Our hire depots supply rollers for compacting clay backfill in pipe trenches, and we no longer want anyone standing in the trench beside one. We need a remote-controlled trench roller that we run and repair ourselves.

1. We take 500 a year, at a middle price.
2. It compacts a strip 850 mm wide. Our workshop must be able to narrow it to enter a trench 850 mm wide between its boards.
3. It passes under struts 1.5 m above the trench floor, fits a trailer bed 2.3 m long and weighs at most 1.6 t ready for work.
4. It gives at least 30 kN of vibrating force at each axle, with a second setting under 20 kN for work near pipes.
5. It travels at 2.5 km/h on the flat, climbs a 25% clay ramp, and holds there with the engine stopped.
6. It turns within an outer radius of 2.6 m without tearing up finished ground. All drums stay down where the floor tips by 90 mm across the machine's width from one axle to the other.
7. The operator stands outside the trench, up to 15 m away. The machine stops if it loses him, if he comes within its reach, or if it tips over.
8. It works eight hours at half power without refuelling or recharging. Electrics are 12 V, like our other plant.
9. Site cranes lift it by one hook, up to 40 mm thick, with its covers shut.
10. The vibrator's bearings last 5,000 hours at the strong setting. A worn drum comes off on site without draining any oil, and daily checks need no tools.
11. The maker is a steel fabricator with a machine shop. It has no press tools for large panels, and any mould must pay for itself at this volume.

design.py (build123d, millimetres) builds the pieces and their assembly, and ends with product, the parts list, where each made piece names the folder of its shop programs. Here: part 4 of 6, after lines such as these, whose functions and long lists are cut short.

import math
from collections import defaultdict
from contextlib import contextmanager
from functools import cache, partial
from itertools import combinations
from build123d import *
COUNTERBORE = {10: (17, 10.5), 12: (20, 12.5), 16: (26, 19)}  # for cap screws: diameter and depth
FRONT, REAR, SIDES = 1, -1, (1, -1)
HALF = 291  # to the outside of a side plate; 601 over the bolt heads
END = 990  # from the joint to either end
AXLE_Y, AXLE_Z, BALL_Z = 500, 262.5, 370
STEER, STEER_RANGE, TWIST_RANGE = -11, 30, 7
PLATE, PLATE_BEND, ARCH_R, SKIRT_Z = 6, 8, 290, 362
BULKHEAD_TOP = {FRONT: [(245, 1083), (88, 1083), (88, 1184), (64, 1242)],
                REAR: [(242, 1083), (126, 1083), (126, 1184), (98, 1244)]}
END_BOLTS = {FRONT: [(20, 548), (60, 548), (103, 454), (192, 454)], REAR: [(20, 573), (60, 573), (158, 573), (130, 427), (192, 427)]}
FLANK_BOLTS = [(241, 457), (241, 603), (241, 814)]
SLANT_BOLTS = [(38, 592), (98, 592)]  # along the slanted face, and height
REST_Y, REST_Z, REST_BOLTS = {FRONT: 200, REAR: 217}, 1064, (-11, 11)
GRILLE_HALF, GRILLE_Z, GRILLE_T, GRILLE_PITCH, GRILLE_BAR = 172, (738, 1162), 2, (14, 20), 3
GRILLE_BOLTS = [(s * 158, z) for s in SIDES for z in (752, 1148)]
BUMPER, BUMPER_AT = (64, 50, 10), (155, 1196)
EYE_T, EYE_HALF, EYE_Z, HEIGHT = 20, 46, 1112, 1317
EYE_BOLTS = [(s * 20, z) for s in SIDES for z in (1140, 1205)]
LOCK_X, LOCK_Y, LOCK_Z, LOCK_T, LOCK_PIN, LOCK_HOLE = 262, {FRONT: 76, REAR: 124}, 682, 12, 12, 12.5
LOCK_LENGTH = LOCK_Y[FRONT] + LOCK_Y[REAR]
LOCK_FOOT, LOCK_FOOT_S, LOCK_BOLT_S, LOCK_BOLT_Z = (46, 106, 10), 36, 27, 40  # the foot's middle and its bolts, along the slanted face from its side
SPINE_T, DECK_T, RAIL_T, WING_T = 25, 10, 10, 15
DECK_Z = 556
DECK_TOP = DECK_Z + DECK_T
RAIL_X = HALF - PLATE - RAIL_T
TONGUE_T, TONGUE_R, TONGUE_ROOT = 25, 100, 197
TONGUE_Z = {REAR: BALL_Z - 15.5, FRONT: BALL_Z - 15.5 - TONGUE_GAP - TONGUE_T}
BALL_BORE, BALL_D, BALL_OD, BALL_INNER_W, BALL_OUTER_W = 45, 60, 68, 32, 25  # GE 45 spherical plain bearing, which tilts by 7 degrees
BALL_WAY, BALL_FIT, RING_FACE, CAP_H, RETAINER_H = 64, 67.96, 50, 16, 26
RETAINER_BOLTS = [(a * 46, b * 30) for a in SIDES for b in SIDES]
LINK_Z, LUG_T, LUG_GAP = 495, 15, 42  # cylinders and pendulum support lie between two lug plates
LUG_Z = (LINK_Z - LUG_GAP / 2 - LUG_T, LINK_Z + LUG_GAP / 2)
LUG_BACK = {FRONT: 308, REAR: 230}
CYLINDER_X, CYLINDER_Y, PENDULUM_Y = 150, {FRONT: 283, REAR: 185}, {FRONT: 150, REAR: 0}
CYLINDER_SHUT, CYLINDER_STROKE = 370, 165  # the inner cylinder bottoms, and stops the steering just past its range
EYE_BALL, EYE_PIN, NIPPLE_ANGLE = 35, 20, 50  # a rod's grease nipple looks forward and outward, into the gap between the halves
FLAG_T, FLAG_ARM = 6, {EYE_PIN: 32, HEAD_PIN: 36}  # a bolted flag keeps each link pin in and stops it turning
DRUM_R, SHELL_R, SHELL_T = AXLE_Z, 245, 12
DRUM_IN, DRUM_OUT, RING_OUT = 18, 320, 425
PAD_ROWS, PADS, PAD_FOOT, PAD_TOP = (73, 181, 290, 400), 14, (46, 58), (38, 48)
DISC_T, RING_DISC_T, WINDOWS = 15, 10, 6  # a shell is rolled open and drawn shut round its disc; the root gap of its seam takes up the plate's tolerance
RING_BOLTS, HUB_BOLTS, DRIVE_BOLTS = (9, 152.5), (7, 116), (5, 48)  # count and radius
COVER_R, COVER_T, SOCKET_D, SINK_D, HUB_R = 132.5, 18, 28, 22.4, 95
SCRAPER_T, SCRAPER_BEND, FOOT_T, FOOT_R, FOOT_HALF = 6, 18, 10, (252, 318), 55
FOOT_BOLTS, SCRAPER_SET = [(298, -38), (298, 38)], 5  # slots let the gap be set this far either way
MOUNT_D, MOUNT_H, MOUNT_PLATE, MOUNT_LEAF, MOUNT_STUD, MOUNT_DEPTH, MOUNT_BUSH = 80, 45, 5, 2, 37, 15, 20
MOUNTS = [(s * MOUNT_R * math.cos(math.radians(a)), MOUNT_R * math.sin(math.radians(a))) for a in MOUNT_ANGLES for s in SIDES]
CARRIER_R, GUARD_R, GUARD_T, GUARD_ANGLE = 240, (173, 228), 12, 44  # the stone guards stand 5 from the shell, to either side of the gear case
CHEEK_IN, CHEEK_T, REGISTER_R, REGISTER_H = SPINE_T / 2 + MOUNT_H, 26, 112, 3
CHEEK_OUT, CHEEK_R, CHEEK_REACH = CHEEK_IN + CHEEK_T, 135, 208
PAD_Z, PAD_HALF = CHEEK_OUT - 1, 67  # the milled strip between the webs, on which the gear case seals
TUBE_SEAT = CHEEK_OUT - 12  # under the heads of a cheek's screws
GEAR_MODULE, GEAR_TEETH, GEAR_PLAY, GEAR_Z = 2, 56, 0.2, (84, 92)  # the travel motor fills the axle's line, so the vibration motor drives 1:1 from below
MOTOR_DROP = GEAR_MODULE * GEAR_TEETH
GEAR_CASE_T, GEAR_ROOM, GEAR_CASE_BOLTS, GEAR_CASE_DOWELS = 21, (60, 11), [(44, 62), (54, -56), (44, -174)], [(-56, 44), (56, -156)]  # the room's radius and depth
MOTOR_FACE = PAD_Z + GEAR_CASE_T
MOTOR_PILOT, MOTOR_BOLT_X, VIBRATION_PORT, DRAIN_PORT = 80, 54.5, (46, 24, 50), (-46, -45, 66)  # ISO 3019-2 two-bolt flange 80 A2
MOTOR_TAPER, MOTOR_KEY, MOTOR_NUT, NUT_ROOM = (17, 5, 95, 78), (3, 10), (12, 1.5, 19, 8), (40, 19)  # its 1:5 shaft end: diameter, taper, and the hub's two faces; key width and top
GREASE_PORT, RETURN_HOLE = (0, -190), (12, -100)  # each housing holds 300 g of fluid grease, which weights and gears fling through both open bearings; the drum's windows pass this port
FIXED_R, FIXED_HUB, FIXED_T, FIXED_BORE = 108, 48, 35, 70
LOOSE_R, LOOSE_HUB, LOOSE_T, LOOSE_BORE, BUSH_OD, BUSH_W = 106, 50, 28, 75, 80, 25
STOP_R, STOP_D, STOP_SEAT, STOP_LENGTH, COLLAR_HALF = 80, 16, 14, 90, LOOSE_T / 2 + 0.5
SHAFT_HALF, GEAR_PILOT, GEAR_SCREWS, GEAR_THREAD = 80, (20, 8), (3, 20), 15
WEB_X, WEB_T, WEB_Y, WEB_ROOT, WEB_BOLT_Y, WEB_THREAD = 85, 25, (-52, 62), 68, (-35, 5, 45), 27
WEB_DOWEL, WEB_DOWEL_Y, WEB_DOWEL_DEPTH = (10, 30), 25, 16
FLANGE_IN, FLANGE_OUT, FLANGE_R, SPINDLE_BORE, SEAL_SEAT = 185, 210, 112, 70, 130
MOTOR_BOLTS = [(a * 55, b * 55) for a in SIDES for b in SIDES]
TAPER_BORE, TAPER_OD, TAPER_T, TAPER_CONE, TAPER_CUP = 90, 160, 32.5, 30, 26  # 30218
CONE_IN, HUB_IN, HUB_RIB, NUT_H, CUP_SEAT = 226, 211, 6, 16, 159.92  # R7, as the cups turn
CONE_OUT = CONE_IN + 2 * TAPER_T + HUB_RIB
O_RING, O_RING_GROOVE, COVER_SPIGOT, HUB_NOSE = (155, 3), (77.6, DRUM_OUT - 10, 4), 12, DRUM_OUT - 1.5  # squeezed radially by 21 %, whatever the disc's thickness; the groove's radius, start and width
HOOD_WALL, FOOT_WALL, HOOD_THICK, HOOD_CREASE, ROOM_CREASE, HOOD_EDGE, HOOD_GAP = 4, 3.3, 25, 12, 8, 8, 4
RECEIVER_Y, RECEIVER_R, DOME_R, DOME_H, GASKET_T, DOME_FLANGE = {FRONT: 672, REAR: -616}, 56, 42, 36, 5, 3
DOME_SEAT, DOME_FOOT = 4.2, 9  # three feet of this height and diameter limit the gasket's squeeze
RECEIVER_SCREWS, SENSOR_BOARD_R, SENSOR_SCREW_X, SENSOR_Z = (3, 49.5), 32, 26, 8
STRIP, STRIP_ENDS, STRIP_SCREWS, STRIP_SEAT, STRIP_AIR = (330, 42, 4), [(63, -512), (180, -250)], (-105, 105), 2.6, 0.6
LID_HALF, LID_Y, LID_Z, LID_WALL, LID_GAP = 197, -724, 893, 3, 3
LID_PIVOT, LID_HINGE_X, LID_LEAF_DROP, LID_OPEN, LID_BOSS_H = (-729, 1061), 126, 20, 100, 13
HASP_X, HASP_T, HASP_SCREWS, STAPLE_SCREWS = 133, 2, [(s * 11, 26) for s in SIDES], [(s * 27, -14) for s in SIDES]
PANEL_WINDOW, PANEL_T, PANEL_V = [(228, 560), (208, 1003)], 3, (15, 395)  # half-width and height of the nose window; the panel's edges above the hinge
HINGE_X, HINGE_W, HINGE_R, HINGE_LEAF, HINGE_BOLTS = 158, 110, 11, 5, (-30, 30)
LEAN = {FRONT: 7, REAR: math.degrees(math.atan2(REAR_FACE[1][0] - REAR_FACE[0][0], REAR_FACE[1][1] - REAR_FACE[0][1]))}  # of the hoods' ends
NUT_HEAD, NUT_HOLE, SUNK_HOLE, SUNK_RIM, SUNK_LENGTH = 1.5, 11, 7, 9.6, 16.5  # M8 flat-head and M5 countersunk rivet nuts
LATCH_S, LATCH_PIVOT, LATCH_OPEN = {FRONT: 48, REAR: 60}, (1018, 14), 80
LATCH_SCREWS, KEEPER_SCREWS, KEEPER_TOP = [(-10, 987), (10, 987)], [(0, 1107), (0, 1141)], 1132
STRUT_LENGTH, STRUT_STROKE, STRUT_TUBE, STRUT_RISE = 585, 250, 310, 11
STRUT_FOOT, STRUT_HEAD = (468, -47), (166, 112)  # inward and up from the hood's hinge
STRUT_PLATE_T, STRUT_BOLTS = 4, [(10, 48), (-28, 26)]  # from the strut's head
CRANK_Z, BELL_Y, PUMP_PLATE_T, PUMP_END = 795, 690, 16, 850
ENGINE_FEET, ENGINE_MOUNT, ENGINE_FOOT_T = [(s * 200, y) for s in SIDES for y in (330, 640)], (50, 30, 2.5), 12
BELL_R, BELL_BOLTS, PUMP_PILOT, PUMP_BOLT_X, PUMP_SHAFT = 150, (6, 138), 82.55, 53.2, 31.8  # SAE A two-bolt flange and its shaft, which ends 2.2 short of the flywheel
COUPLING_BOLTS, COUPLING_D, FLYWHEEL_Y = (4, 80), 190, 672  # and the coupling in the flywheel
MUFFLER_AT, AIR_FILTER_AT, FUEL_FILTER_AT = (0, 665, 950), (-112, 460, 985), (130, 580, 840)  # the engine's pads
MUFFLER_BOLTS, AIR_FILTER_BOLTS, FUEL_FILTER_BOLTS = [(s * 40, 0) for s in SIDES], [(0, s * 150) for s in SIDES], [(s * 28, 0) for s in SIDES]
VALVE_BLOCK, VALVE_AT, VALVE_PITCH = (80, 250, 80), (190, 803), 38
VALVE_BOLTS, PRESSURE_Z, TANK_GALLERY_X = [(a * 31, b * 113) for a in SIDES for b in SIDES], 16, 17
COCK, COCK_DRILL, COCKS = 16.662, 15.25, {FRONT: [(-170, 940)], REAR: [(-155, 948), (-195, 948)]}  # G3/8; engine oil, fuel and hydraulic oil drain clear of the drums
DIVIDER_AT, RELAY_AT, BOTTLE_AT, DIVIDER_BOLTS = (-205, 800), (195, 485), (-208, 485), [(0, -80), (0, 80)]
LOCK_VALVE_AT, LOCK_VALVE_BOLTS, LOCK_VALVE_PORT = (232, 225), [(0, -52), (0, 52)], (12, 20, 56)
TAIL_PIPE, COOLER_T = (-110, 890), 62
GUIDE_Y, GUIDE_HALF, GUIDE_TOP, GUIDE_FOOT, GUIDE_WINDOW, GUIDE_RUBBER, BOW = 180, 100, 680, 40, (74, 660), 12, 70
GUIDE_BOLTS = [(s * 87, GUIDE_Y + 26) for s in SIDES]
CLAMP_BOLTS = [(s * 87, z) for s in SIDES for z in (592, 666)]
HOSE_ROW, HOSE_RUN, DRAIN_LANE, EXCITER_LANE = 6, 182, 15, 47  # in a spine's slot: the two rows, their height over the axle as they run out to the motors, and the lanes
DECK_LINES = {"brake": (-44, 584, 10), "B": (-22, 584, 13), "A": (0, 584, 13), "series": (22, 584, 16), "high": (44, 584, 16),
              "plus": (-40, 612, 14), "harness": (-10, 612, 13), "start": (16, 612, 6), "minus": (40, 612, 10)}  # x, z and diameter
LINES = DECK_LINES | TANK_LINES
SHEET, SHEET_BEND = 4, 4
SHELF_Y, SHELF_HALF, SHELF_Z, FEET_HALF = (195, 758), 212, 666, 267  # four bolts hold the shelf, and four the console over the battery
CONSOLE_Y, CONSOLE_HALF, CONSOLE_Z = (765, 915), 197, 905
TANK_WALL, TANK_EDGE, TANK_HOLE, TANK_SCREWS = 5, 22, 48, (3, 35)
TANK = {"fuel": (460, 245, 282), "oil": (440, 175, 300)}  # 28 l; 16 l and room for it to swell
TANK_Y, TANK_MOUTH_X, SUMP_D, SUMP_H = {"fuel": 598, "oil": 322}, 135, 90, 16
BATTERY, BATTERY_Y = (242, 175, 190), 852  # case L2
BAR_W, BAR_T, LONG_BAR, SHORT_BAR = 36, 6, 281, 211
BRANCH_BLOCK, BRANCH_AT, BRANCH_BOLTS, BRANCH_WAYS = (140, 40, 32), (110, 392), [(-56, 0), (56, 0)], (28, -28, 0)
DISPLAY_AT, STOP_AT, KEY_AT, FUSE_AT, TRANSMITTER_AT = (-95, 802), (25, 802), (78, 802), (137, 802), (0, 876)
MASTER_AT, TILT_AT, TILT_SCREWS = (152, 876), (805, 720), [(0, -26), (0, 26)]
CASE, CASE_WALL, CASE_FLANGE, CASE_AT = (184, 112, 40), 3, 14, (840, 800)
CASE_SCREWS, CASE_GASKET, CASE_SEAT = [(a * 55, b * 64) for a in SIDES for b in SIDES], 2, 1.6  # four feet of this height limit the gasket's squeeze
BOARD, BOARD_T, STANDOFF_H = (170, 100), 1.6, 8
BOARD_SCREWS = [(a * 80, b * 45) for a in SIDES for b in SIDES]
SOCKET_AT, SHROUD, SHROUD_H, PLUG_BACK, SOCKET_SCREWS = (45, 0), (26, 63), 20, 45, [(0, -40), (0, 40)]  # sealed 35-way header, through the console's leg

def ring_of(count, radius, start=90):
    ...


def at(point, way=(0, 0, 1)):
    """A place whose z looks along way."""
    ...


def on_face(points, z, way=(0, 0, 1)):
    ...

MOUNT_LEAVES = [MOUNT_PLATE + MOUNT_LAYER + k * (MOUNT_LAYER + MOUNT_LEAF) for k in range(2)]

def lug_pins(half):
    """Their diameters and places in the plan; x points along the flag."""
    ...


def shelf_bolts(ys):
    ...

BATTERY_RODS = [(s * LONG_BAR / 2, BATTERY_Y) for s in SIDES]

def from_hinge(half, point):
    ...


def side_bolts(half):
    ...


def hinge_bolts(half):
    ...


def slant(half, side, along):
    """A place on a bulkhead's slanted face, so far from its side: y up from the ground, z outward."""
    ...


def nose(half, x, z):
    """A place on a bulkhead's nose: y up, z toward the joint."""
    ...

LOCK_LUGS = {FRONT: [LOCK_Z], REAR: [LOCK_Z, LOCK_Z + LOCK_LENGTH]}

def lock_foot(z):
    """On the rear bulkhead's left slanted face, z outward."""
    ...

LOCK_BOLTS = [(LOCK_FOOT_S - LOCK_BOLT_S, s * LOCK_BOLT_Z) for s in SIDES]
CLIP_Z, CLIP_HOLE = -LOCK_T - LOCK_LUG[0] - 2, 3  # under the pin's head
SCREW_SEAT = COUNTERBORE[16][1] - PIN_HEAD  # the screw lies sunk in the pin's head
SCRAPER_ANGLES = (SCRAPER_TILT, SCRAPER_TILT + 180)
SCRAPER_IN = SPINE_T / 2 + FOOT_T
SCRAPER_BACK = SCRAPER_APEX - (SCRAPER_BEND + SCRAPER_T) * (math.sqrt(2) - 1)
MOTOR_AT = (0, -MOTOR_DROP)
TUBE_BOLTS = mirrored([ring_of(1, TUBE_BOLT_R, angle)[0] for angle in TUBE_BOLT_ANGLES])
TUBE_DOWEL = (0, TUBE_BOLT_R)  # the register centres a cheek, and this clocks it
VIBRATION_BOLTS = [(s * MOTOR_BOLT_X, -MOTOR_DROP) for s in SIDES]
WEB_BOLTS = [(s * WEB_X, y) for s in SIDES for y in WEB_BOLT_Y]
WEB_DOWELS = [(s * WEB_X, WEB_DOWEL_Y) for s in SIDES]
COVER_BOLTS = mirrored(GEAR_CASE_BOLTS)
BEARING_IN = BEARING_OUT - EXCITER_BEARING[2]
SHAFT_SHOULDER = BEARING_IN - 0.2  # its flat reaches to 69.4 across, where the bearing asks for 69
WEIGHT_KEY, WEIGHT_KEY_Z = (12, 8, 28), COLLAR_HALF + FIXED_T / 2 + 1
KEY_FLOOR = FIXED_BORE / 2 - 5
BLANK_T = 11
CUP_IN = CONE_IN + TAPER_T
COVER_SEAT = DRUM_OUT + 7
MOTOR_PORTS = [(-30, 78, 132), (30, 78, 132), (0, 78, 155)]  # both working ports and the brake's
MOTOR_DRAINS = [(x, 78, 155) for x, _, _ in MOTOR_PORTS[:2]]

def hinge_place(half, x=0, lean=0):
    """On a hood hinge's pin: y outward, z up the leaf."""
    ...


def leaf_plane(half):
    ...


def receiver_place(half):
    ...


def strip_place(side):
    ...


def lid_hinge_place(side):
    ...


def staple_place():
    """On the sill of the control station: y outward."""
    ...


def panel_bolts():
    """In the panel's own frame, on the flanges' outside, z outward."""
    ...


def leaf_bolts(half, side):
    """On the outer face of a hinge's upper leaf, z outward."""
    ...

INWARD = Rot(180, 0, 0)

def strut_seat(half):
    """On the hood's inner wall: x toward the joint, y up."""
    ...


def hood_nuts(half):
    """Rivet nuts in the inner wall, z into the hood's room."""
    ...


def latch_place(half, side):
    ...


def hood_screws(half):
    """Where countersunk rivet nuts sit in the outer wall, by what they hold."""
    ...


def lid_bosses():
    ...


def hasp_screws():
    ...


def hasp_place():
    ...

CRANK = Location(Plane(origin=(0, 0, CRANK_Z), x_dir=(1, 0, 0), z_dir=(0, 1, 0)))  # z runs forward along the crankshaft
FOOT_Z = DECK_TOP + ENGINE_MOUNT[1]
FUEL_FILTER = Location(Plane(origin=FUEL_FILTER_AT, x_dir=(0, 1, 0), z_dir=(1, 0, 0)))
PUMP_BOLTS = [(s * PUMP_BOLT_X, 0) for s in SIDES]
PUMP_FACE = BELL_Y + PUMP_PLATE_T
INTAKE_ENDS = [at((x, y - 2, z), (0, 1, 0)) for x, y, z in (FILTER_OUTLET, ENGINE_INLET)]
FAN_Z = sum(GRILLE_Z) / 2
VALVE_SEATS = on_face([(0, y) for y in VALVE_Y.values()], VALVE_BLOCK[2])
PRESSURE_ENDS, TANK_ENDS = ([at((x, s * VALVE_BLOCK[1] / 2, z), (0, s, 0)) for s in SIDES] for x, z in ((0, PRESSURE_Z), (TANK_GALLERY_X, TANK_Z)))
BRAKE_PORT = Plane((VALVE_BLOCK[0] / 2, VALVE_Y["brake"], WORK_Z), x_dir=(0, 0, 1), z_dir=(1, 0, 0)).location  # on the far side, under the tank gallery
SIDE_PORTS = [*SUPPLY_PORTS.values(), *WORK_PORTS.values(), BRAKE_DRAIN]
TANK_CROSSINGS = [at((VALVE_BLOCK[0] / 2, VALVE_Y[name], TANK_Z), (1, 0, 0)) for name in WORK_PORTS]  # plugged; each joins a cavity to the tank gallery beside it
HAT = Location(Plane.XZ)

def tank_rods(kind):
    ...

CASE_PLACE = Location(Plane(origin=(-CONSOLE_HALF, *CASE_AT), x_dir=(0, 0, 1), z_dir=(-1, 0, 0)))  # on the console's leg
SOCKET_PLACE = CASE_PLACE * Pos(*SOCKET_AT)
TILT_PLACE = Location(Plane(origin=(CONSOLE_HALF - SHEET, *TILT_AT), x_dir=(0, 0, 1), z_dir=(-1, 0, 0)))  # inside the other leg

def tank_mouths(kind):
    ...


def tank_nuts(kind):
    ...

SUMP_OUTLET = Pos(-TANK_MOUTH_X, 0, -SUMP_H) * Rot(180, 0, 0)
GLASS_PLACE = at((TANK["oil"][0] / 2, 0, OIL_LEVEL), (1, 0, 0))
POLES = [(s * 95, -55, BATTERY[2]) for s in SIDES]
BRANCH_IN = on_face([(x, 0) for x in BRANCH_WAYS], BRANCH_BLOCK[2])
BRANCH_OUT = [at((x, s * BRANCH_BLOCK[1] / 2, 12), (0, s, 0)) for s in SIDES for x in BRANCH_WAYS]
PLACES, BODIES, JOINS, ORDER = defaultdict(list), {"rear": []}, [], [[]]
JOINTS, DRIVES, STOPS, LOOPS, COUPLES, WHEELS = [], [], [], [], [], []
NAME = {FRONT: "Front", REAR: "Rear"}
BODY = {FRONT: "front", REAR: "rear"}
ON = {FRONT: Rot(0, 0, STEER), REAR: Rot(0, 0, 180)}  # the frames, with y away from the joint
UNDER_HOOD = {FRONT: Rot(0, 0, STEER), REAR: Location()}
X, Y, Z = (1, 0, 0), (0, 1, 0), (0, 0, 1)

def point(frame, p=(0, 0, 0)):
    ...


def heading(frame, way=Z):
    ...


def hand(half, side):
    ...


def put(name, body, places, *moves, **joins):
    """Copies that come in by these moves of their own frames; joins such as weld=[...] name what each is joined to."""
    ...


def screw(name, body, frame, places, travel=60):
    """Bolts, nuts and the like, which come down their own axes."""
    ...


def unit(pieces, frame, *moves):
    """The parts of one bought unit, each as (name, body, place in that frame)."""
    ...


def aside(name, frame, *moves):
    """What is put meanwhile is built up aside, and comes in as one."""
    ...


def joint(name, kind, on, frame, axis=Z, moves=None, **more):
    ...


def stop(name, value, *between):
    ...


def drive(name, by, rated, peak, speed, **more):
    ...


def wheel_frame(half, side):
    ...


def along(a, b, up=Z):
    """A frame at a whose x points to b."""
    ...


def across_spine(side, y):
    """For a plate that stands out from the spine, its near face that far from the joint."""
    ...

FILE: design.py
def weld_chassis(half):
    on, body, name = ON[half], BODY[half], NAME[half]
    spine = put(f"{name} spine", body, [on * Location(Plane.YZ.offset(-SPINE_T / 2))], (0, 100, 0))
    tongue = put(f"{name} tongue", body, [on * Pos(0, 0, TONGUE_Z[half])], (0, -100, 0), weld=spine)
    lugs = put(f"{name} lug", body, [on * Pos(0, 0, z) for z in LUG_Z], (0, -150, 0), weld=spine)
    put("Wing", body, [on * across_spine(side, TONGUE_ROOT) for side in SIDES], (200, 0, 0), weld=spine + tongue + lugs[:1])
    deck = put(f"{name} deck", body, [on * Pos(0, 0, DECK_Z)], (0, 0, 50), weld=spine)
    rails = [put("Side rail", body, [on * Location(Plane.YZ.offset(side * (RAIL_X + RAIL_T / 2) - RAIL_T / 2))], (0, 0, side * 50), weld=deck) for side in SIDES]
    if half == REAR:
        for side, rail in zip(SIDES, rails):
            put("Cross member", body, [on * across_spine(side, LUG_BACK[half])], (0, -150, 0), weld=spine + lugs + deck + rail)
    put(f"{name} end plate", body, [on * Location(Plane.XZ.offset(PLATE - END))], (0, 0, -50), weld=deck + spine)
    middle = sum(s for s, _ in SLANT_BOLTS) / 2
    put("Deck lug", body, [on * slant(half, side, middle) * Pos(0, DECK_TOP, -PLATE - RAIL_T) for side in SIDES], (0, 300, 0), weld=deck)
    if half == REAR:
        put("Battery frame", body, [on * Pos(0, BATTERY_Y, DECK_TOP)], (0, 0, 100), weld=deck)
    screw("Drain cock", body, on, [Pos(*p, DECK_Z) * Rot(0, 180, 0) for p in COCKS[half]])
    return tongue[0]


def rubber_mount(kind, lower, upper, height, body, frame, leaves=()):
    unit([(f"{kind} mount {lower}", body, Location()), (f"{kind} mount rubber", body, Location()), *[(f"{kind} mount leaf", body, Pos(0, 0, z)) for z in leaves],
          (f"{kind} mount {upper}", body, Pos(0, 0, height) * INWARD)], frame, (0, 0, 50))


def build_cheek(half, side):
    wheel = wheel_frame(half, side)
    with aside(f"{BODY[half]} {hand(half, side)} cheek", wheel, (0, 0, 120)):
        cheek = put("Cheek", BODY[half], [wheel], (0, 0, 50))
        webs = [Plane(origin=(s * WEB_X + WEB_T / 2, 0, CHEEK_OUT), x_dir=Z, z_dir=(-1, 0, 0)).location for s in SIDES]
        webs = put("Web", BODY[half], [wheel * web for web in webs], (50, 0, 0), weld=cheek)
        for web, p in zip(webs, WEB_DOWELS):
            put("Spindle dowel", BODY[half], [wheel * Pos(*p, FLANGE_IN - WEB_DOWEL_DEPTH)], (0, 0, 30), press=[web])
        if side > 0:
            put("Case dowel", BODY[half], [wheel * Pos(*p, PAD_Z - 10) for p in GEAR_CASE_DOWELS], (0, 0, 30), press=cheek)
    screw("Cap screw M10x35", BODY[half], wheel, on_face(TUBE_BOLTS, TUBE_SEAT))
    return cheek[0]


def build_exciter(half):
    """Shaft, weights and bearings; gives the two outer rings."""
    body, turning, loose = BODY[half], f"{BODY[half]} exciter", f"{BODY[half]} loose weight"
    frame, rings = wheel_frame(half, 1), []
    with aside(turning, frame, (0, 0, 200)):
        shaft = put("Exciter shaft", turning, [frame], (0, 0, 50))
        with aside(loose, frame, (0, 0, 130)):
            weight = put("Loose weight", loose, [frame * Pos(0, 0, -LOOSE_T / 2)], (0, 0, 50))
            put("Weight bush", loose, [frame * Pos(0, 0, -BUSH_W / 2)], (0, 0, 50), press=weight)
        put("Weight key", turning, [frame * Plane(origin=(0, KEY_FLOOR, s * WEIGHT_KEY_Z), x_dir=Z, z_dir=Y).location for s in SIDES], (0, 0, 30))
        first = put("Fixed weight", turning, [frame * Pos(0, 0, -COLLAR_HALF - FIXED_T)], (0, 0, -90), press=shaft)
        pin = put("Stop pin", turning, [frame * Pos(STOP_R, 0)], (0, 0, 110), press=first)
        buffer = put("Stop buffer", turning, [frame * Pos(STOP_R, 0, -LOOSE_T / 2)], (0, 0, 80), press=pin)
        put("Fixed weight", turning, [frame * Pos(0, 0, COLLAR_HALF)], (0, 0, 90), press=shaft + pin)
        for side in SIDES:
            outer, inner = unit([("Exciter bearing outer", body, Pos(0, 0, BEARING_IN)), ("Exciter bearing inner", turning, Pos(0, 0, SHAFT_SHOULDER))], wheel_frame(half, side), (0, 0, 40))
            JOINS.append([inner, shaft[0], "press"])
            rings.append(outer)
    joint(turning, "hinge", body, frame)
    joint(loose, "hinge", turning, frame, range=[-180, 0], holds_by="load")
    for angle in (-180, 0):
        stop(loose, angle, *weight, *buffer)
    return rings


def build_exciter_drive(half):
    """The motor and its gear are fitted to the case aside, and slide into mesh with it."""
    body, wheel, rotor = BODY[half], wheel_frame(half, 1), f"{BODY[half]} vibration motor"
    axis = Pos(*MOTOR_AT) * Rot(0, 0, 180 / GEAR_TEETH)  # a gap faces the other gear's tooth
    driven = put("Shaft gear", f"{body} exciter", [wheel], (0, 0, 120))
    screw("Countersunk screw M6x25", f"{body} exciter", wheel, on_face(ring_of(*GEAR_SCREWS), GEAR_Z[1]), 120)
    with aside(f"{body} gear case", wheel, (0, 0, 150)):
        put("Gear case", body, [wheel], (0, 0, 50))
        screw("Grease nipple", body, wheel, on_face([GREASE_PORT], MOTOR_FACE), 30)
        motor = unit([("Vibration motor", body, Pos(*MOTOR_AT, MOTOR_FACE)), ("Vibration motor shaft", rotor, axis)], wheel, (0, 0, 120))
        screw("Bolt M10x20", body, wheel, on_face(VIBRATION_BOLTS, MOTOR_FACE + 11), 120)
        driver = put("Motor gear", rotor, [wheel * axis], (0, 0, -50))
        screw("Motor nut", rotor, wheel * axis, [at((0, 0, MOTOR_TAPER[3]), (0, 0, -1))], 30)
    screw("Bolt M8x35", body, wheel, on_face(COVER_BOLTS, MOTOR_FACE), 120)
    joint(rotor, "hinge", body, wheel * axis)
    COUPLES.append({"follows": rotor, "drive": f"{body} exciter", "ratio": -1, "between": driver + driven})
    drive(f"{body} exciter", motor, 10, 12.4, 41 * 360)  # in series, the two motors share 220 bar and 21 l/min


def build_axle(half):
    body, frame, left_side = BODY[half], wheel_frame(half, 1), wheel_frame(half, -1)
    for side, kind, lower in ((1, "Axle", "stud"), (-1, "Counter", "nut")):  # each stud goes through the spine into the mount opposite
        for p in MOUNTS:
            rubber_mount(kind, lower, "nut", MOUNT_H, body, wheel_frame(half, side) * Pos(*p, SPINE_T / 2), MOUNT_LEAVES)
    with aside(f"{body} axle", ON[half], (0, 0, -400)):
        tube = put("Exciter tube", body, [frame], (0, 0, 50))
        carrier = put("Carrier", body, [frame * Pos(0, 0, -SPINE_T / 2)], (0, 0, 100), weld=tube)
        guards = [wheel_frame(half, side) * Rot(0, 0, s * GUARD_ANGLE - 90) * Pos(0, GUARD_T / 2) * Rot(90, 0, 0) for side in SIDES for s in SIDES]
        put("Stone guard", body, guards, (0, 100, 0), weld=carrier)
        put("Tube dowel", body, [wheel_frame(half, s) * Pos(*TUBE_DOWEL, CHEEK_IN - 12) for s in SIDES], (0, 0, 30), press=tube)
        left = build_cheek(half, -1)
        rings = build_exciter(half)
        JOINS.extend([ring, cheek, "press"] for ring, cheek in zip(rings, (build_cheek(half, 1), left)))
        build_exciter_drive(half)
        put("Blank cover", body, [left_side * Pos(0, 0, PAD_Z)], (0, 0, 120))
        screw("Bolt M8x25", body, left_side, on_face(COVER_BOLTS, PAD_Z + BLANK_T), 120)
        screw("Plug", body, left_side, on_face([MOTOR_AT], PAD_Z + BLANK_T), 30)
    for side in SIDES:
        screw("Bolt M12x40", body, wheel_frame(half, side), on_face(MOUNTS, CHEEK_OUT), 120)
        build_hub(half, side)


def drum_name(half, side):
    return f"{BODY[half]} {hand(half, side)} drum"


def build_hub(half, side):
    wheel, body, drum = wheel_frame(half, side), BODY[half], drum_name(half, side)
    with aside(f"{drum} motor", wheel, (0, 0, 120)):
        put("Spindle", body, [wheel], (0, 0, 50))
        motor = unit([("Travel motor", body, Location()), ("Travel motor shaft", drum, Location())], wheel, (0, 0, -160))
        screw("Bolt M10x35", body, wheel, on_face(MOTOR_BOLTS, FLANGE_IN - 14, (0, 0, -1)), 100)
    screw("Cap screw M12x35", body, wheel, on_face(WEB_BOLTS, FLANGE_OUT - COUNTERBORE[12][1]), 150)
    with aside(f"{drum} hub", wheel, (0, 0, 130)):
        hub = put("Hub", drum, [wheel], (0, 0, 50))
        for place in (at((0, 0, CUP_IN), (0, 0, -1)), Pos(0, 0, CUP_IN + HUB_RIB)):
            cup, _ = unit([("Taper bearing cup", drum, Location()), ("Taper bearing cone", body, Location())], wheel * place, (0, 0, 70))
            JOINS.append([cup, hub[0], "press"])
            if place.position.Z == CUP_IN:
                put("Spacer ring", body, [wheel * Pos(0, 0, CONE_IN + TAPER_CONE)], (0, 0, 80))
        put("Hub seal", drum, [wheel * Pos(0, 0, HUB_IN)], (0, 0, -30), press=hub)
    screw("Slotted nut", body, wheel, [Pos(0, 0, CONE_OUT)], 40)
    joint(drum, "hinge", body, wheel, axis=(0, 0, half * side))
    drive(drum, motor, 450, 700, 168, brake=True)


def weld_pads(body, wheel, rows, shell):
    """The rows are staggered by a third of a pitch."""
    pads = [Rot(0, 0, 360 * (k + PAD_ROWS.index(row) / 3) / PADS) * Plane(origin=(0, -SHELL_R, row), x_dir=Z, z_dir=(0, -1, 0)).location for row in rows for k in range(PADS)]
    return put("Pad", body, [wheel * pad for pad in pads], (0, 0, 20), weld=shell)


def build_drum(half, side):
    wheel, drum = wheel_frame(half, side), drum_name(half, side)
    with aside(drum, wheel, (0, 0, 320)):
        shell = put("Drum shell", drum, [wheel * Pos(0, 0, DRUM_IN)], (0, 0, 50))
        put("Drum disc", drum, [wheel * Pos(0, 0, DRUM_OUT - DISC_T)], (0, 0, 50), weld=shell)
        pads = weld_pads(drum, wheel, PAD_ROWS[:3], shell)
    with aside(f"{drum} cover", wheel, (0, 0, 80)):
        put("Drive flange", drum, [wheel], (0, 0, 50))
        put("Hub cover", drum, [wheel], (0, 0, 50))
        put("Hub O-ring", drum, [wheel * Pos(0, 0, O_RING_GROOVE[1] + O_RING_GROOVE[2] / 2)], (0, 0, -40))
        screw("Countersunk screw", drum, wheel, on_face(ring_of(*DRIVE_BOLTS), DRUM_OUT + COVER_T))
    screw("Bolt M12x40", drum, wheel, on_face(ring_of(*HUB_BOLTS), COVER_SEAT))
    with aside(f"{drum} ring", wheel, (0, 0, 80)):
        shell = put("Ring shell", drum, [wheel * Pos(0, 0, DRUM_OUT)], (0, 0, 50))
        put("Ring disc", drum, [wheel * Pos(0, 0, DRUM_OUT)], (0, 0, -50), weld=shell)
        pads += weld_pads(drum, wheel, PAD_ROWS[3:], shell)
    screw("Bolt M12x25", drum, wheel, on_face(ring_of(*RING_BOLTS), DRUM_OUT + RING_DISC_T), 130)
    WHEELS.append([drum, *pads])


def build_scrapers(half):
    body = BODY[half]
    for angle in SCRAPER_ANGLES:
        frames = {side: wheel_frame(half, side) * Rot(0, 0, angle if side > 0 else 180 - angle) for side in SIDES}
        for side, frame in frames.items():
            with aside(f"{drum_name(half, side)} scraper {angle}", frame, (25, 0, 0), (0, 0, 450)):
                foot = put("Scraper foot", body, [frame * Pos(0, 0, SPINE_T / 2)], (0, 0, 50))
                blade = put("Scraper blade", body, [frame], (0, 0, 50), weld=foot)
                put("Scraper rib", body, [frame * Plane(origin=(SCRAPER_BACK, SCRAPER_T / 2, SCRAPER_IN), x_dir=X, z_dir=(0, -1, 0)).location], (50, 0, 0), weld=foot + blade)
        screw("Bolt M12x60", body, frames[1], on_face(FOOT_BOLTS, SCRAPER_IN), 420)
        screw("Nut M12", body, frames[-1], on_face(FOOT_BOLTS, SCRAPER_IN), 420)


def join_halves():
    """The rear half stands; the front half is rolled up to it."""
    centre, front = Pos(0, 0, BALL_Z), ON[FRONT]
    rear_tongue = weld_chassis(REAR)
    rings = {"Joint outer ring": "rear", "Joint liner backing": "liner backing", "Joint liner": "liner", "Joint inner ring": "front"}
    outer, *_ = unit([(name, body, Location()) for name, body in rings.items()], centre, (0, 0, 40), (200, 0, 0))  # a draw bolt pulls it in, under the lug plates
    JOINS.append([outer, rear_tongue, "press"])
    build_axle(REAR)
    with aside("front half", front, (0, 400, 0)):
        front_tongue = weld_chassis(FRONT)
        build_axle(FRONT)
    put("Joint spacer", "front", [front * Pos(0, 0, TONGUE_Z[FRONT] + TONGUE_T)], (200, 0, 0))
    put("Joint pin", "front", [front * Pos(0, 0, TONGUE_Z[FRONT])], (0, 0, -100), press=[front_tongue])
    put("Joint cap", "front", [front * Pos(0, 0, BALL_Z + BALL_INNER_W / 2)], (0, 0, 5), (200, 0, 0))
    screw("Cap screw M16x80", "front", front, [at((0, 0, TONGUE_Z[FRONT] + SCREW_SEAT), (0, 0, -1))], 120)
    top = TONGUE_Z[REAR] + TONGUE_T
    put("Retainer", "rear", [ON[REAR] * Pos(0, 0, top)], (0, 0, 29), (200, 0, 0))
    screw("Bolt M10x45", "rear", ON[REAR], on_face(RETAINER_BOLTS, top + RETAINER_H), 200)
    joint("steering", "hinge", "rear", centre, moves="liner backing", range=[-STEER_RANGE - STEER, STEER_RANGE - STEER])
    joint("pitch", "hinge", "liner backing", front * centre, axis=X, moves="liner", range=[-0.5, 0.5])  # the pendulum support sets it
    joint("oscillation", "hinge", "liner", front * centre, axis=Y, moves="front", range=[-TWIST_RANGE, TWIST_RANGE], holds_by="load")
    for angle in (-TWIST_RANGE, TWIST_RANGE):
        stop("oscillation", angle, front_tongue, rear_tongue)


def link_halves():
    """The pendulum support and the two steering cylinders."""
    swing = {"tilt": [-8, 8], "lean": [-8, 8]}
    back, ahead = ON[REAR] * Pos(0, PENDULUM_Y[REAR], LINK_Z), ON[FRONT] * Pos(0, PENDULUM_Y[FRONT], LINK_Z)
    frame = along(back.position, ahead.position)
    with aside("pendulum support", frame, (0, 350, 0)):
        stud = put("Pendulum stud", "pendulum", [frame * at((PENDULUM_Y[FRONT] / 2, 0, 0), X)], (0, 0, 50))
        for end, body in ((frame, "rear"), (along(ahead.position, back.position), "front")):
            head, _ = unit([("Joint head", "pendulum", Location()), ("Joint head ball", body, Location())], end, (-60, 0, 0))
            JOINS.append([head, stud[0], "clamp"])
    joint("pendulum", "ball", "rear", back, range={**swing, "turn": [-STEER_RANGE - STEER - 8, STEER_RANGE - STEER + 8]})
    LOOPS.append({"between": ["pendulum", "front"], "type": "ball", "at": point(ahead), "axis": Z})
    for side in SIDES:
        barrel, ram = f"{hand(FRONT, side)} barrel", f"{hand(FRONT, side)} ram"
        a, b = ON[FRONT] * Pos(side * CYLINDER_X, CYLINDER_Y[FRONT], LINK_Z), Pos(side * CYLINDER_X, -CYLINDER_Y[REAR], LINK_Z)
        ends = along(a.position, b.position), along(b.position, a.position, (0, 0, side))
        cylinder = unit([("Cylinder barrel", barrel, ends[0]), ("Cylinder rod", ram, ends[1]), ("Cylinder ball", "front", ends[0]), ("Cylinder ball", "rear", ends[1])],
                        Location(), (side * 72, 0, 0), (0, 0, -150), (side * 300, 0, 0))
        length = (a.position - b.position).length
        joint(barrel, "ball", "front", a, range={**swing, "turn": [-30, 30]})
        joint(ram, "slide", barrel, ends[0], axis=X, range=[round(CYLINDER_SHUT - length, 1), round(CYLINDER_SHUT + CYLINDER_STROKE - length, 1)])
        LOOPS.append({"between": [ram, "rear"], "type": "ball", "at": point(b), "axis": Z})
    drive("steering", cylinder[:2], 2400, 2800, 15)
    for half in (FRONT, REAR):
        heads = [(d, ON[half] * pin * Pos(0, 0, LUG_Z[1] + LUG_T)) for d, pin in lug_pins(half)]
        for k, (d, head) in enumerate(heads, 1):
            pin, flag = ("Link pin", "Pin flag") if d == EYE_PIN else ("Pendulum pin", "Pendulum flag")
            with aside(f"{BODY[half]} link pin {k}", head, (0, 0, 150)):
                put(flag, BODY[half], [head], (0, 0, 30), weld=put(pin, BODY[half], [head], (0, 0, 50)))
        screw("Bolt M8x16", BODY[half], Location(), [head * Pos(FLAG_ARM[d], 0, FLAG_T) for d, head in heads], 100)
        with aside(f"{BODY[half]} hose guide", ON[half], (0, 0, 150)):
            put("Hose guide", BODY[half], [ON[half] * Location(Plane.YZ)], (0, 50, 0))
            facing = Plane(origin=(0, GUIDE_Y - GUIDE_RUBBER * (half == REAR), 0), x_dir=(half, 0, 0), z_dir=(0, -half, 0))
            put("Hose grommet" if half == FRONT else "Rear hose grommet", BODY[half], [ON[half] * facing.location], (0, 0, half * 30))
            frame = ON[half] * Location(Plane.XZ.offset(GUIDE_RUBBER - GUIDE_Y))
            put("Clamp frame", BODY[half], [frame], (0, 0, 30))
            screw("Bolt M6x20", BODY[half], frame, on_face(CLAMP_BOLTS, SHEET))
        screw("Bolt M8x16", BODY[half], ON[half], on_face(GUIDE_BOLTS, DECK_TOP + SHEET), 150)

def fit_engine():
    on, crank, filters = ON[FRONT], ON[FRONT] * CRANK, []
    for name, p, bolts in (("Flow divider", DIVIDER_AT, DIVIDER_BOLTS), ("Relay box", RELAY_AT, DIVIDER_BOLTS), ("Expansion bottle", BOTTLE_AT, DIVIDER_BOLTS), ("Lock valve", LOCK_VALVE_AT, LOCK_VALVE_BOLTS)):
        put(name, "front", [on * Pos(*p, DECK_TOP)], (0, 0, 200))
        screw("Bolt M8x20", "front", on * Pos(*p, DECK_TOP), on_face(bolts, 10), 100)
    for p in ENGINE_FEET:
        rubber_mount("Engine", "stud", "stud", ENGINE_MOUNT[1], "front", on * Pos(*p, DECK_TOP))
    screw("Nut M10", "front", on, on_face(ENGINE_FEET, DECK_Z, (0, 0, -1)), 30)
    with aside("power unit", on, (0, 0, 400)):
        engine = unit([("Engine", "front", Location()), ("Crankshaft", "engine", CRANK)], on, (0, 0, 50))
        put("Coupling", "engine", [crank], (0, 0, 50))
        screw("Bolt M8x20", "engine", crank, on_face(ring_of(*COUPLING_BOLTS), FLYWHEEL_Y + 6))
        put("Pump plate", "front", [crank * Pos(0, 0, BELL_Y)], (0, 0, 50))
        screw("Bolt M10x35", "front", crank, on_face(ring_of(*BELL_BOLTS), PUMP_FACE))
        unit([("Travel pump", "front", Location()), ("Travel pump shaft", "engine", Location())], crank, (0, 0, 60))
        for x, y in PUMP_BOLTS:
            put("Bolt M10x25", "front", [crank * Pos(x, y, PUMP_FACE + 13)], (0, 0, 28), (3 * x, 0, 0))
        put("Gear pump", "front", [crank], (0, 0, 50))
        screw("Bolt M10x30", "front", crank, on_face(PUMP_BOLTS, PUMP_END + 13), 100)
        for name, place, bolts in (("Air filter", Pos(AIR_FILTER_AT), AIR_FILTER_BOLTS), ("Fuel filter", FUEL_FILTER, FUEL_FILTER_BOLTS)):
            filters += put(name, "front", [on * place], (0, 0, 150))
            screw("Bolt M8x20", "front", on * place, on_face(bolts, 5), 150)
        with aside("intake", on, (0, -60, 0)):
            hose = put("Intake hose", "front", [on], (0, -50, 0), clamp=[filters[0], engine[0]])
            put("Hose clip", "front", [on * Pos(end.position) * Rot(90, 0, 180) * Pos(0, 0, 5) for end in INTAKE_ENDS], (0, 0, 30), clamp=hose)
    for x, y in ENGINE_FEET:
        put("Nut M10", "front", [on * Pos(x, y, FOOT_Z + ENGINE_FOOT_T)], (0, 0, 25), (x, 0, 0))
    joint("engine", "hinge", "front", crank)
    drive("engine", engine, 58, 68, 2400 * 6)
    valves = on * Pos(*VALVE_AT, DECK_TOP)
    with aside("valves", on, (12, 9, 0), (0, 0, 600)):
        put("Valve block", "front", [valves], (0, 0, 50))
        screw("Plug", "front", valves, PRESSURE_ENDS + TANK_ENDS + TANK_CROSSINGS, 30)
        screw("Valve adaptor", "front", valves, SIDE_PORTS, 30)
        screw("Banjo", "front", valves, [BRAKE_PORT], 30)
        screw("Cartridge valve", "front", valves, VALVE_SEATS)
    screw("Bolt M8x90", "front", valves, on_face(VALVE_BOLTS, VALVE_BLOCK[2]), 150)
    put("Muffler", "front", [on], (0, 0, 200))
    screw("Bolt M8x20", "front", on * Pos(MUFFLER_AT), on_face(MUFFLER_BOLTS, 5), 150)


def hold_down(bar, rod_name, frame, rods, foot, top):
    put(rod_name, "rear", [ON[REAR] * Pos(*p, foot + RODS[rod_name]) for p in rods], (0, 0, 30))
    put(bar, "rear", [frame], (0, 0, 60))
    screw("Nut M8", "rear", ON[REAR], on_face(rods, top + BAR_T))


RODS = {"Tank rod": 340, "Battery rod": 220}
TANK_TOPS = {"fuel": ("Fuel filler", "Fuel pump unit"), "oil": ("Oil filler breather", "Return suction filter", "Suction strainer")}


def fit_rear_bay():
    on, branch = ON[REAR], ON[REAR] * Pos(*BRANCH_AT, DECK_TOP)
    with aside("branch block", on, (0, 0, 300)):
        put("Branch block", "rear", [branch], (0, 0, 50))
        screw("Adaptor", "rear", branch, BRANCH_IN + BRANCH_OUT, 30)
    screw("Bolt M8x40", "rear", branch, on_face(BRANCH_BOLTS, BRANCH_BLOCK[2]))
    with aside("shelf", on, (0, 0, 300)):
        shelf = put("Shelf", "rear", [on * HAT], (0, 50, 0))
        put("Rivet nut", "rear", [on * Pos(*p, SHELF_Z) for kind in TANK for p in tank_rods(kind)], (0, 0, 30), crimp=shelf)
    screw("Bolt M8x16", "rear", on, on_face(shelf_bolts(SHELF_Y), DECK_TOP + SHEET), 100)
    for kind, tops in TANK_TOPS.items():
        frame, top = on * Pos(0, TANK_Y[kind], SHELF_Z), SHELF_Z + TANK[kind][2]
        with aside(f"{kind} tank", on, (0, 0, 350)):
            tank = put(f"{kind.capitalize()} tank", "rear", [frame], (0, 0, 50))
            put("Sunk nut", "rear", [frame * p for p in tank_nuts(kind)], (0, 0, 30), crimp=tank)
            put("Sump elbow", "rear", [frame * SUMP_OUTLET], (0, 0, 30), press=tank)
            if kind == "oil":
                put("Level glass", "rear", [frame * GLASS_PLACE], (0, 0, 30), press=tank)
            for name, mouth in zip(tops, tank_mouths(kind)):
                put(name, "rear", [frame * mouth], (0, 0, 280))
                screw("Screw M5x16", "rear", frame * mouth, on_face(ring_of(*TANK_SCREWS), 4))
        hold_down("Long bar" if kind == "fuel" else "Short bar", "Tank rod", on * Pos(0, TANK_Y[kind], top) * Rot(0, 0, 90), tank_rods(kind), SHELF_Z - 19, top)
    battery = put("Battery", "rear", [on * Pos(0, BATTERY_Y, DECK_TOP)], (0, 0, 450))
    put("Pole fuse", "rear", [on * Pos(0, BATTERY_Y, DECK_TOP) * Pos(POLES[0])], (0, 0, 40), clamp=battery)
    hold_down("Long bar", "Battery rod", on * Pos(0, BATTERY_Y, DECK_TOP + BATTERY[2]), BATTERY_RODS, DECK_Z, DECK_TOP + BATTERY[2])
    with aside("console", on, (0, 0, 450)):
        console = put("Console", "rear", [on * HAT], (0, 50, 0))
        for name, p in (("Display", DISPLAY_AT), ("Fuse box", FUSE_AT)):
            put(name, "rear", [on * Pos(*p, CONSOLE_Z)], (0, 0, 60), snap=console)
        for name, p in (("Stop button", STOP_AT), ("Key switch", KEY_AT)):
            put(name, "rear", [on * Pos(*p, CONSOLE_Z)], (0, 0, 60))
            screw("Panel nut", "rear", on, [at((*p, CONSOLE_Z - SHEET), (0, 0, -1))])
        put("Master switch", "rear", [on * Pos(*MASTER_AT, CONSOLE_Z)], (0, 0, -60))
        screw("Panel nut", "rear", on, [Pos(*MASTER_AT, CONSOLE_Z)])
        put("Tilt switch", "rear", [on * TILT_PLACE], (0, 0, 30))
        screw("Screw M4x10", "rear", on * TILT_PLACE, on_face(TILT_SCREWS, 5), 30)
        screw("Standoff", "rear", on * CASE_PLACE, on_face(BOARD_SCREWS, 0))
        with aside("controller", on * CASE_PLACE, (0, 0, 150)):
            board = put("Controller board", "rear", [on * CASE_PLACE * Pos(0, 0, STANDOFF_H)], (0, 0, 50))
            socket = put("Controller socket", "rear", [on * SOCKET_PLACE], (0, 0, -30), solder=board)
        screw("Screw M4x10", "rear", on * SOCKET_PLACE, on_face(SOCKET_SCREWS, -SHEET, (0, 0, -1)), 30)
        screw("Screw M3x6", "rear", on * CASE_PLACE, on_face(BOARD_SCREWS, STANDOFF_H + BOARD_T))
        case = on * CASE_PLACE * Pos(0, 0, CASE_SEAT)
        with aside("controller case", case, (0, 0, 150)):
            cover = put("Controller case", "rear", [case], (0, 0, 50))
            put("Case gasket", "rear", [case * Pos(0, 0, -CASE_GASKET)], (0, 0, -30), glue=cover)  # self-adhesive
        screw("Screw M4x10", "rear", case, on_face(CASE_SCREWS, CASE_WALL))
    screw("Bolt M8x16", "rear", on, on_face(shelf_bolts(CONSOLE_Y), DECK_TOP + SHEET), 400)
    put("Controller plug", "rear", [on * SOCKET_PLACE], (0, 0, -25), (0, 150, 0), snap=socket)
    put("Transmitter", "rear", [on * Pos(*TRANSMITTER_AT, CONSOLE_Z)], (0, 0, 80), rests=console)  # stowed to charge; at work the operator carries it


def fit_lock():
    """The lock bar stands stowed between two pins; swung down, it reaches the front lug."""
    for k, z in enumerate(LOCK_LUGS[REAR], 1):
        foot = ON[REAR] * lock_foot(z)
        with aside(f"lock lug {k}", foot, (0, 0, 60)):
            put("Rear lock lug", "rear", [ON[REAR] * Pos(0, 0, z)], (0, -60, 0), weld=put("Lock foot", "rear", [foot], (0, 0, 30)))
        screw("Bolt M10x30", "rear", foot, on_face(LOCK_BOLTS, LOCK_FOOT[2]))
        screw("Nut M10", "rear", foot, on_face(LOCK_BOLTS, -PLATE, (0, 0, -1)), 25)
    outside = Plane(origin=(LOCK_X, LOCK_Y[REAR], LOCK_Z), x_dir=Z, z_dir=X).location
    put("Lock bar", "rear", [ON[REAR] * outside], (0, 0, 60))
    pins = [outside * Pos(x, 0, LOCK_T) for x in (0, LOCK_LENGTH)]
    for pin, place in zip(screw("Lock pin", "rear", ON[REAR], pins), pins):
        put("R-clip", "rear", [ON[REAR] * place * Pos(0, 0, CLIP_Z)], (-40, 0, 0), snap=[pin])


def fit_bulkhead(half):
    """Gives the rubber feet that the hood lies on, and the latches' bases and straps."""
    on, body, feet, latches = ON[half], BODY[half], [], []
    with aside(f"{body} bulkhead", on, (0, 0, 900)):
        wall = put(f"{NAME[half]} bulkhead", body, [on], (0, 0, 50))
        if half == FRONT:
            put("Front lock lug", body, [on * Pos(0, 0, z) for z in LOCK_LUGS[half]], (0, -60, 0), weld=wall)
        for side in SIDES:
            flank = on * Plane(origin=(side * HALF, REST_Y[half], REST_Z), x_dir=(0, side, 0), z_dir=(side, 0, 0)).location
            rest = put("Hood rest", body, [flank * Pos(0, 0, -PLATE - 20)], (0, 60, 0))
            screw("Bolt M6x20", body, flank, on_face([(y, 0) for y in REST_BOLTS], 0))
            feet += put("Rubber foot", body, [on * at((side * (HALF - PLATE - 9), REST_Y[half], BULKHEAD_TOP[half][0][1]), (0, 0, -1))], (0, 0, -20), glue=rest)
            frame, name = UNDER_HOOD[half] * latch_place(half, side), f"{body} {hand(half, side)} latch"
            latches.append((name, *unit([("Latch base", body, Location()), ("Latch strap", name, Location())], frame, (0, 0, 50))))
            screw("Screw M5x10", body, frame, on_face(LATCH_SCREWS, 3))
        if half == REAR:
            put("Lifting eye", body, [on * nose(half, 0, 0)], (0, 0, 50))
            screw("Bolt M12x40", body, on, [nose(half, *p) * Pos(0, 0, EYE_T) for p in EYE_BOLTS])
            screw("Nut M12", body, on, [nose(half, *p) * Pos(0, 0, -PLATE) * INWARD for p in EYE_BOLTS])
            fit_lock()
        else:
            put("Bumper", body, [on * nose(half, s * BUMPER_AT[0], BUMPER_AT[1]) for s in SIDES], (0, 0, 30), glue=wall)
            put("Grille", body, [on * nose(half, 0, 0)], (0, 0, 30))
            inside, fan = on * nose(half, 0, 0) * Pos(0, 0, -PLATE) * Rot(0, 180, 0), Pos(0, FAN_Z, COOLER_T + 0.3)
            drive("fan", unit([("Cooler", body, Location()), ("Cooler fan", "fan", fan)], inside, (0, 0, 250)), 0.5, 1.2, 2600 * 6)
            joint("fan", "hinge", body, inside * fan)
            screw("Bolt M8x20", body, on, [nose(half, *p) * Pos(0, 0, GRILLE_T) for p in GRILLE_BOLTS])
    for side in SIDES:
        screw("Bolt M10x16", body, on, [at((side * HALF, y, z), (side, 0, 0)) for y, z in FLANK_BOLTS] + [slant(half, side, s) * Pos(0, z) for s, z in SLANT_BOLTS], 40)
    return feet, latches


def fit_side_plates(half):
    on, body = ON[half], BODY[half]
    for side in SIDES:
        put(f"{NAME[half]} {hand(half, side)} side plate", body, [on], (side * 320, 0, 0))
        screw("Bolt M10x16", body, on, [at((side * HALF, y, z), (side, 0, 0)) for y, z in side_bolts(half)] + [at((side * x, END, z), Y) for x, z in END_BOLTS[half]], 40)


def fit_lid(body, screws):
    staple = put("Staple", body, [staple_place()], (0, 0, 100))
    screw("Screw M5x16", body, Location(), [p * Pos(0, 0, HASP_T) for p in screws["staple"]])
    hinges = [unit([("Lid hinge fixed", body, Location()), ("Lid hinge moving", "lid", Location())], lid_hinge_place(s), (0, 0, 60)) for s in SIDES]
    screw("Screw M5x16", body, Location(), [p * Pos(0, 0, 2.8) for p in screws["lid hinge"]])
    with aside("lid", Location(), (0, 0, 200)):
        put("Lid", "lid", [Location()], (0, 0, 50))
        hasp = put("Hasp", "lid", [hasp_place()], (0, -60, 0))
        screw("Screw M5x12", "lid", Location(), hasp_screws())
        screw("Nut M5", "lid", Location(), [p * Pos(0, 0, -LID_WALL - HASP_T) * INWARD for p in hasp_screws()], 20)
    screw("Screw M5x20", "lid", Location(), [p * Pos(0, 0, LID_BOSS_H) for p in lid_bosses()])
    joint("lid", "hinge", body, lid_hinge_place(1), axis=(-1, 0, 0), range=[0, LID_OPEN], holds_by=hinges[0])
    stop("lid", 0, *hasp, *staple)
    stop("lid", LID_OPEN, *hinges[0])


def hood_opening():
    """The angle at which the gas strut is at full length."""
    foot, head = Vector(STRUT_FOOT), Vector(STRUT_HEAD)
    spread = math.acos((foot.length ** 2 + head.length ** 2 - STRUT_LENGTH ** 2) / (2 * foot.length * head.length))
    return round(math.degrees(spread) - foot.get_angle(head), 1)


def fit_hood(half, feet, latches):
    frame, body, screws = UNDER_HOOD[half], f"{BODY[half]} hood", hood_screws(half)
    with aside(body, ON[half], (-10, 0, 0), (0, 0, 700)):
        hood = put(f"{NAME[half]} hood", body, [frame], (0, 0, 50))
        put("Rivet nut", body, [frame * p for p in hood_nuts(half)], (0, 0, 30), crimp=hood)
        put("Sunk nut", body, [frame * p for places in screws.values() for p in places], (0, 0, 30), crimp=hood)
        if half == FRONT:
            leaf = frame * leaf_plane(FRONT).location
            put("Nose panel", body, [leaf], (0, -100, 0), (0, 0, -450))
            screw("Bolt M8x25", body, leaf, [p * Pos(0, 0, -PANEL_T) * INWARD for p in panel_bolts()], 40)
        for side in SIDES:
            unit([("Hood hinge fixed", BODY[half], Location()), ("Hood hinge moving", body, Rot(LEAN[half], 0, 0))], frame * hinge_place(half, side * HINGE_X), (0, -12, -100))
            behind = [p * Pos(0, 0, -HINGE_LEAF) * INWARD for p in leaf_bolts(half, side)]
            if half == FRONT:
                screw("Bolt M8x20", body, frame, [p * Pos(0, 0, PANEL_T) for p in leaf_bolts(half, side)])
            screw("Nut M8" if half == FRONT else "Bolt M8x25", body, frame, behind, 40)
        receiver = frame * receiver_place(half)
        with aside(f"{BODY[half]} receiver", receiver, (0, 0, 50)):
            dome = put("Dome", body, [receiver * Pos(0, 0, DOME_SEAT)], (0, 0, 50))
            put("Receiver gasket", body, [receiver * Pos(0, 0, DOME_SEAT - GASKET_T)], (0, 0, -30), glue=dome)  # self-adhesive
            board = receiver * Pos(0, 0, DOME_SEAT + SENSOR_Z - BOARD_T)
            put("Sensor board", body, [board], (0, 0, -30))
            screw("Tapping screw 2.9x9.5", body, board, on_face([(s * SENSOR_SCREW_X, 0) for s in SIDES], 0, (0, 0, -1)), 30)
        screw("Screw M5x20", body, frame, [p * Pos(0, 0, DOME_SEAT + DOME_FLANGE) for p in screws["receiver"]])
        if half == REAR:
            put("Strip", body, [strip_place(s) for s in SIDES], (0, 0, 30))
            screw("Screw M5x16", body, frame, [p * Pos(0, 0, STRIP_SEAT) for p in screws["strip"]])
            fit_lid(body, screws)
        keepers = put("Latch keeper", body, [frame * latch_place(half, s) for s in SIDES], (0, 0, 30))
        screw("Screw M5x16", body, frame, [p * Pos(0, 0, 3) for p in screws["keeper"]])
        seat = frame * strut_seat(half) * Pos(0, 0, NUT_HEAD)
        put("Strut plate", body, [seat], (0, 0, 30))
        screw("Bolt M8x25", body, seat, on_face(STRUT_BOLTS, STRUT_PLATE_T), 40)
        tube, ram = fit_strut(half, body)
    screw("Bolt M10x20", BODY[half], ON[half], [at((side * x, END, z), Y) for side in SIDES for x, z in hinge_bolts(half)], 40)
    for side, (name, base, strap), keeper in zip(SIDES, latches, keepers):
        joint(name, "hinge", BODY[half], frame * latch_place(half, side) * Pos(0, *LATCH_PIVOT), axis=X, range=[0, LATCH_OPEN], holds_by=[strap, keeper])
        stop(name, 0, strap, keeper)
        stop(name, LATCH_OPEN, strap, base)
    joint(body, "hinge", BODY[half], frame * hinge_place(half), axis=(-1, 0, 0), range=[0, hood_opening()], after={name: LATCH_OPEN for name, _, _ in latches}, holds_by=[tube, ram])
    stop(body, 0, *hood, feet[0])
    stop(body, hood_opening(), tube, ram)


STRUT_X = HALF - HOOD_THICK - NUT_HEAD - STRUT_PLATE_T - STRUT_RISE


def fit_strut(half, hood):
    """The rod points down, shut and open, so that the strut's oil wets its seal and damps the end of the stroke."""
    on, tube, ram = ON[half], f"{BODY[half]} strut", f"{BODY[half]} strut rod"
    foot, head = [(STRUT_X, *from_hinge(half, p)) for p in (STRUT_FOOT, STRUT_HEAD)]
    ends = along(foot, head, (-1, 0, 0)), along(head, foot, (-1, 0, 0))
    copies = unit([("Strut tube", tube, ends[1]), ("Strut rod", ram, ends[0]), ("Frame stud", BODY[half], ends[0]), ("Hood stud", hood, ends[1])], on, (-40, 0, 0), (0, 0, -300))
    closed = math.dist(foot, head)
    joint(ram, "hinge", BODY[half], on * ends[0], range=[-60, 60])
    joint(tube, "slide", ram, on * ends[0], axis=X, range=[round(STRUT_LENGTH - STRUT_STROKE - closed, 1), round(STRUT_LENGTH - closed, 1)])
    LOOPS.append({"between": [tube, hood], "at": point(on * ends[1]), "axis": heading(on, X)})
    return copies[:2]


def plan():
    join_halves()
    link_halves()
    fit_engine()
    fit_rear_bay()
    fittings = {half: fit_bulkhead(half) for half in (FRONT, REAR)}
    for half in (FRONT, REAR):
        for side in SIDES:
            build_drum(half, side)
        build_scrapers(half)
        fit_side_plates(half)
    for half in (FRONT, REAR):
        fit_hood(half, *fittings[half])


# ================================================================ Hoses and cables

def via(body, frame, *points):
    return [(body, (frame * Pos(*p)).position) for p in points]


def fore(*points):
    return via("front", ON[FRONT], *points)


def aft(*points):
    return via("rear", ON[REAR], *points)


def port(half, place, start=18, out=50):
    """Leaves a fitting along its axis."""
    return via(BODY[half], ON[half] * place, (0, 0, start), (0, 0, out))


def cable(d, way, finish="black rubber"):
    """Runs straight from point to point; corners are rounded to 3.5 diameters, or less where two share a short run."""
    runs = [b - a for (_, a), (_, b) in zip(way, way[1:])]
    backs = [0, *[3.5 * d * math.tan(math.radians(a.get_angle(b)) / 2) + 1 for a, b in zip(runs, runs[1:])], 0]
    shares = [min(1, 0.98 * run.length / (a + b)) for run, a, b in zip(runs, backs, backs[1:])]
    through = [(*way[0], runs[0])]
    for k, ((body, corner), a, b) in enumerate(zip(way[1:], runs, runs[1:])):
        back = backs[k + 1] * min(shares[k:k + 2])
        through += [(body, corner - a.normalized() * back, a), (body, corner + b.normalized() * back, b)]
    through.append((*way[-1], runs[-1]))
    return {"d": d, "finish": finish, "through": [[body, [round(v, 1) for v in p], [round(v, 3) for v in run.normalized()]] for body, p, run in through]}


def crossing(line, ahead, behind, finish="black rubber"):
    """A line from the front clamp over the joint: down again to the rear clamp, or on up to a tank."""
    x, z, d = LINES[line]
    run = [(GUIDE_Y + 12 + 1.5 * d, z), (GUIDE_Y - 40, z), (40, z + BOW)]
    return cable(d, ahead + fore(*[(x, *p) for p in run]) + aft(*[(-x, *p) for p in run[::-1][:3 if line in DECK_LINES else 1]]) + behind, finish)


def on_axle(half, *points):
    """Points as (along the axle, away from the joint, up), from the axle's middle."""
    return via(BODY[half], ON[half] * Pos(0, AXLE_Y, AXLE_Z), *points)


def down_to_motor(half, side, line, lane, z):
    """From a lane above the deck, down the spine's slot and out over the cheek to port A, B or brake. On all four motors A enters behind the axle, so that they roll the same way."""
    (u, v, out), top = MOTOR_PORTS[line], z - AXLE_Z
    return on_axle(half, *[(x, half * u, up) for x, up in ((lane, top), (side * HOSE_ROW, top), (side * HOSE_ROW, HOSE_RUN), (side * out, HOSE_RUN), (side * out, v))])


def down_to_exciter(half, end):
    """Round a web to the vibration motor's outer (1) or inner (-1) port."""
    u, v, out = VIBRATION_PORT
    x, z, lane = MOTOR_FACE + out, v - MOTOR_DROP, end * EXCITER_LANE
    return on_axle(half, (0, lane, 340), (0, lane, HOSE_RUN), (100, lane, HOSE_RUN), (x - 8, end * 116, 110), (x, end * 116, z), (x, end * u, z))


def motor_drain(half, side, end):
    """Up from one of a travel motor's two case ports into its lane."""
    u, v, out = MOTOR_DRAINS[end > 0]
    return on_axle(half, (side * out, u, v), (side * out, u, v + 25), (side * out, end * DRAIN_LANE, HOSE_RUN))


def axle_drains(half):
    """The cases of an axle's three motors drain in a row: vibration motor, travel motor on its side, and the other."""
    u, v, out = DRAIN_PORT
    x, z, (port_u, port_v, port_x) = MOTOR_FACE + out, v - MOTOR_DROP, MOTOR_DRAINS[0]
    return [cable(10, on_axle(half, (x, u, z), (x, -132, z), (x, -132, 124), (port_x, port_u, 124), (port_x, port_u, port_v))),
            cable(10, motor_drain(half, 1, 1) + motor_drain(half, -1, 1)[::-1])]


def up_from_drains(half):
    return motor_drain(half, -1, -1) + on_axle(half, (0, -DRAIN_LANE, HOSE_RUN), (0, -DRAIN_LANE, 332))


def divider_port(row, line, height):
    x, y = DIVIDER_AT[0] + 26 * (1 - line), DIVIDER_AT[1] + 28 * (row - 1.5)
    return fore((x, y, DECK_TOP + 92), (x, y, height))


def lock_port(a, b, height):
    x, y, top = LOCK_VALVE_PORT
    return via("front", ON[FRONT] * Pos(*LOCK_VALVE_AT), (a * x, b * y, DECK_TOP + top), (a * x, b * y, height))


def tank_port(kind, angle, height, out):
    """Arrives at the head of the oil filter or of the fuel pump, from that side."""
    head = ON[REAR] * Pos(-TANK_MOUTH_X, TANK_Y[kind], SHELF_Z + TANK[kind][2] + height) * Rot(0, 0, angle)
    return via("rear", head, (out, 0, 0), (28 if kind == "oil" else 23, 0, 0))


def branch_to_motor(side, line):
    """A tee's outlet that faces the axle goes straight to the nearer row; the other loops round the block and over the straight hoses."""
    x, y, z = (Pos(*BRANCH_AT, DECK_TOP) * BRANCH_OUT[line + 3 * (side < 0)]).position
    if side > 0:
        return aft((x, y + 18, z)) + down_to_motor(REAR, side, line, x, z + 4)
    rank = (28 - BRANCH_WAYS[line]) / 28  # the loop that starts furthest in lies outermost
    turn, lane, high = y - 56 - 13 * rank, 196, 612 + 12 * rank
    return aft((x, y - 18, z), (x, turn, z), (lane, turn, high)) + down_to_motor(REAR, side, line, lane, high)


def travel_hoses():
    found = []
    for line in range(3):
        for row, side in enumerate(SIDES):
            lane = [(5, 4), (0, 1), (3, 2)][line][row]  # the hose that goes furthest lies outermost
            x, high, low = -115 - 11 * lane, 696 + 20 * line + 10 * row, 594 + 6 * side
            inner = x + 5  # clear of the engine's foot
            found.append(cable(10, divider_port(row, line, high) + fore((x, 713 - 1.5 * lane, high), (inner, 688, low)) + down_to_motor(FRONT, side, line, inner, low)))
            found.append(cable(10, branch_to_motor(side, line)))
    return found + axle_drains(FRONT) + axle_drains(REAR)
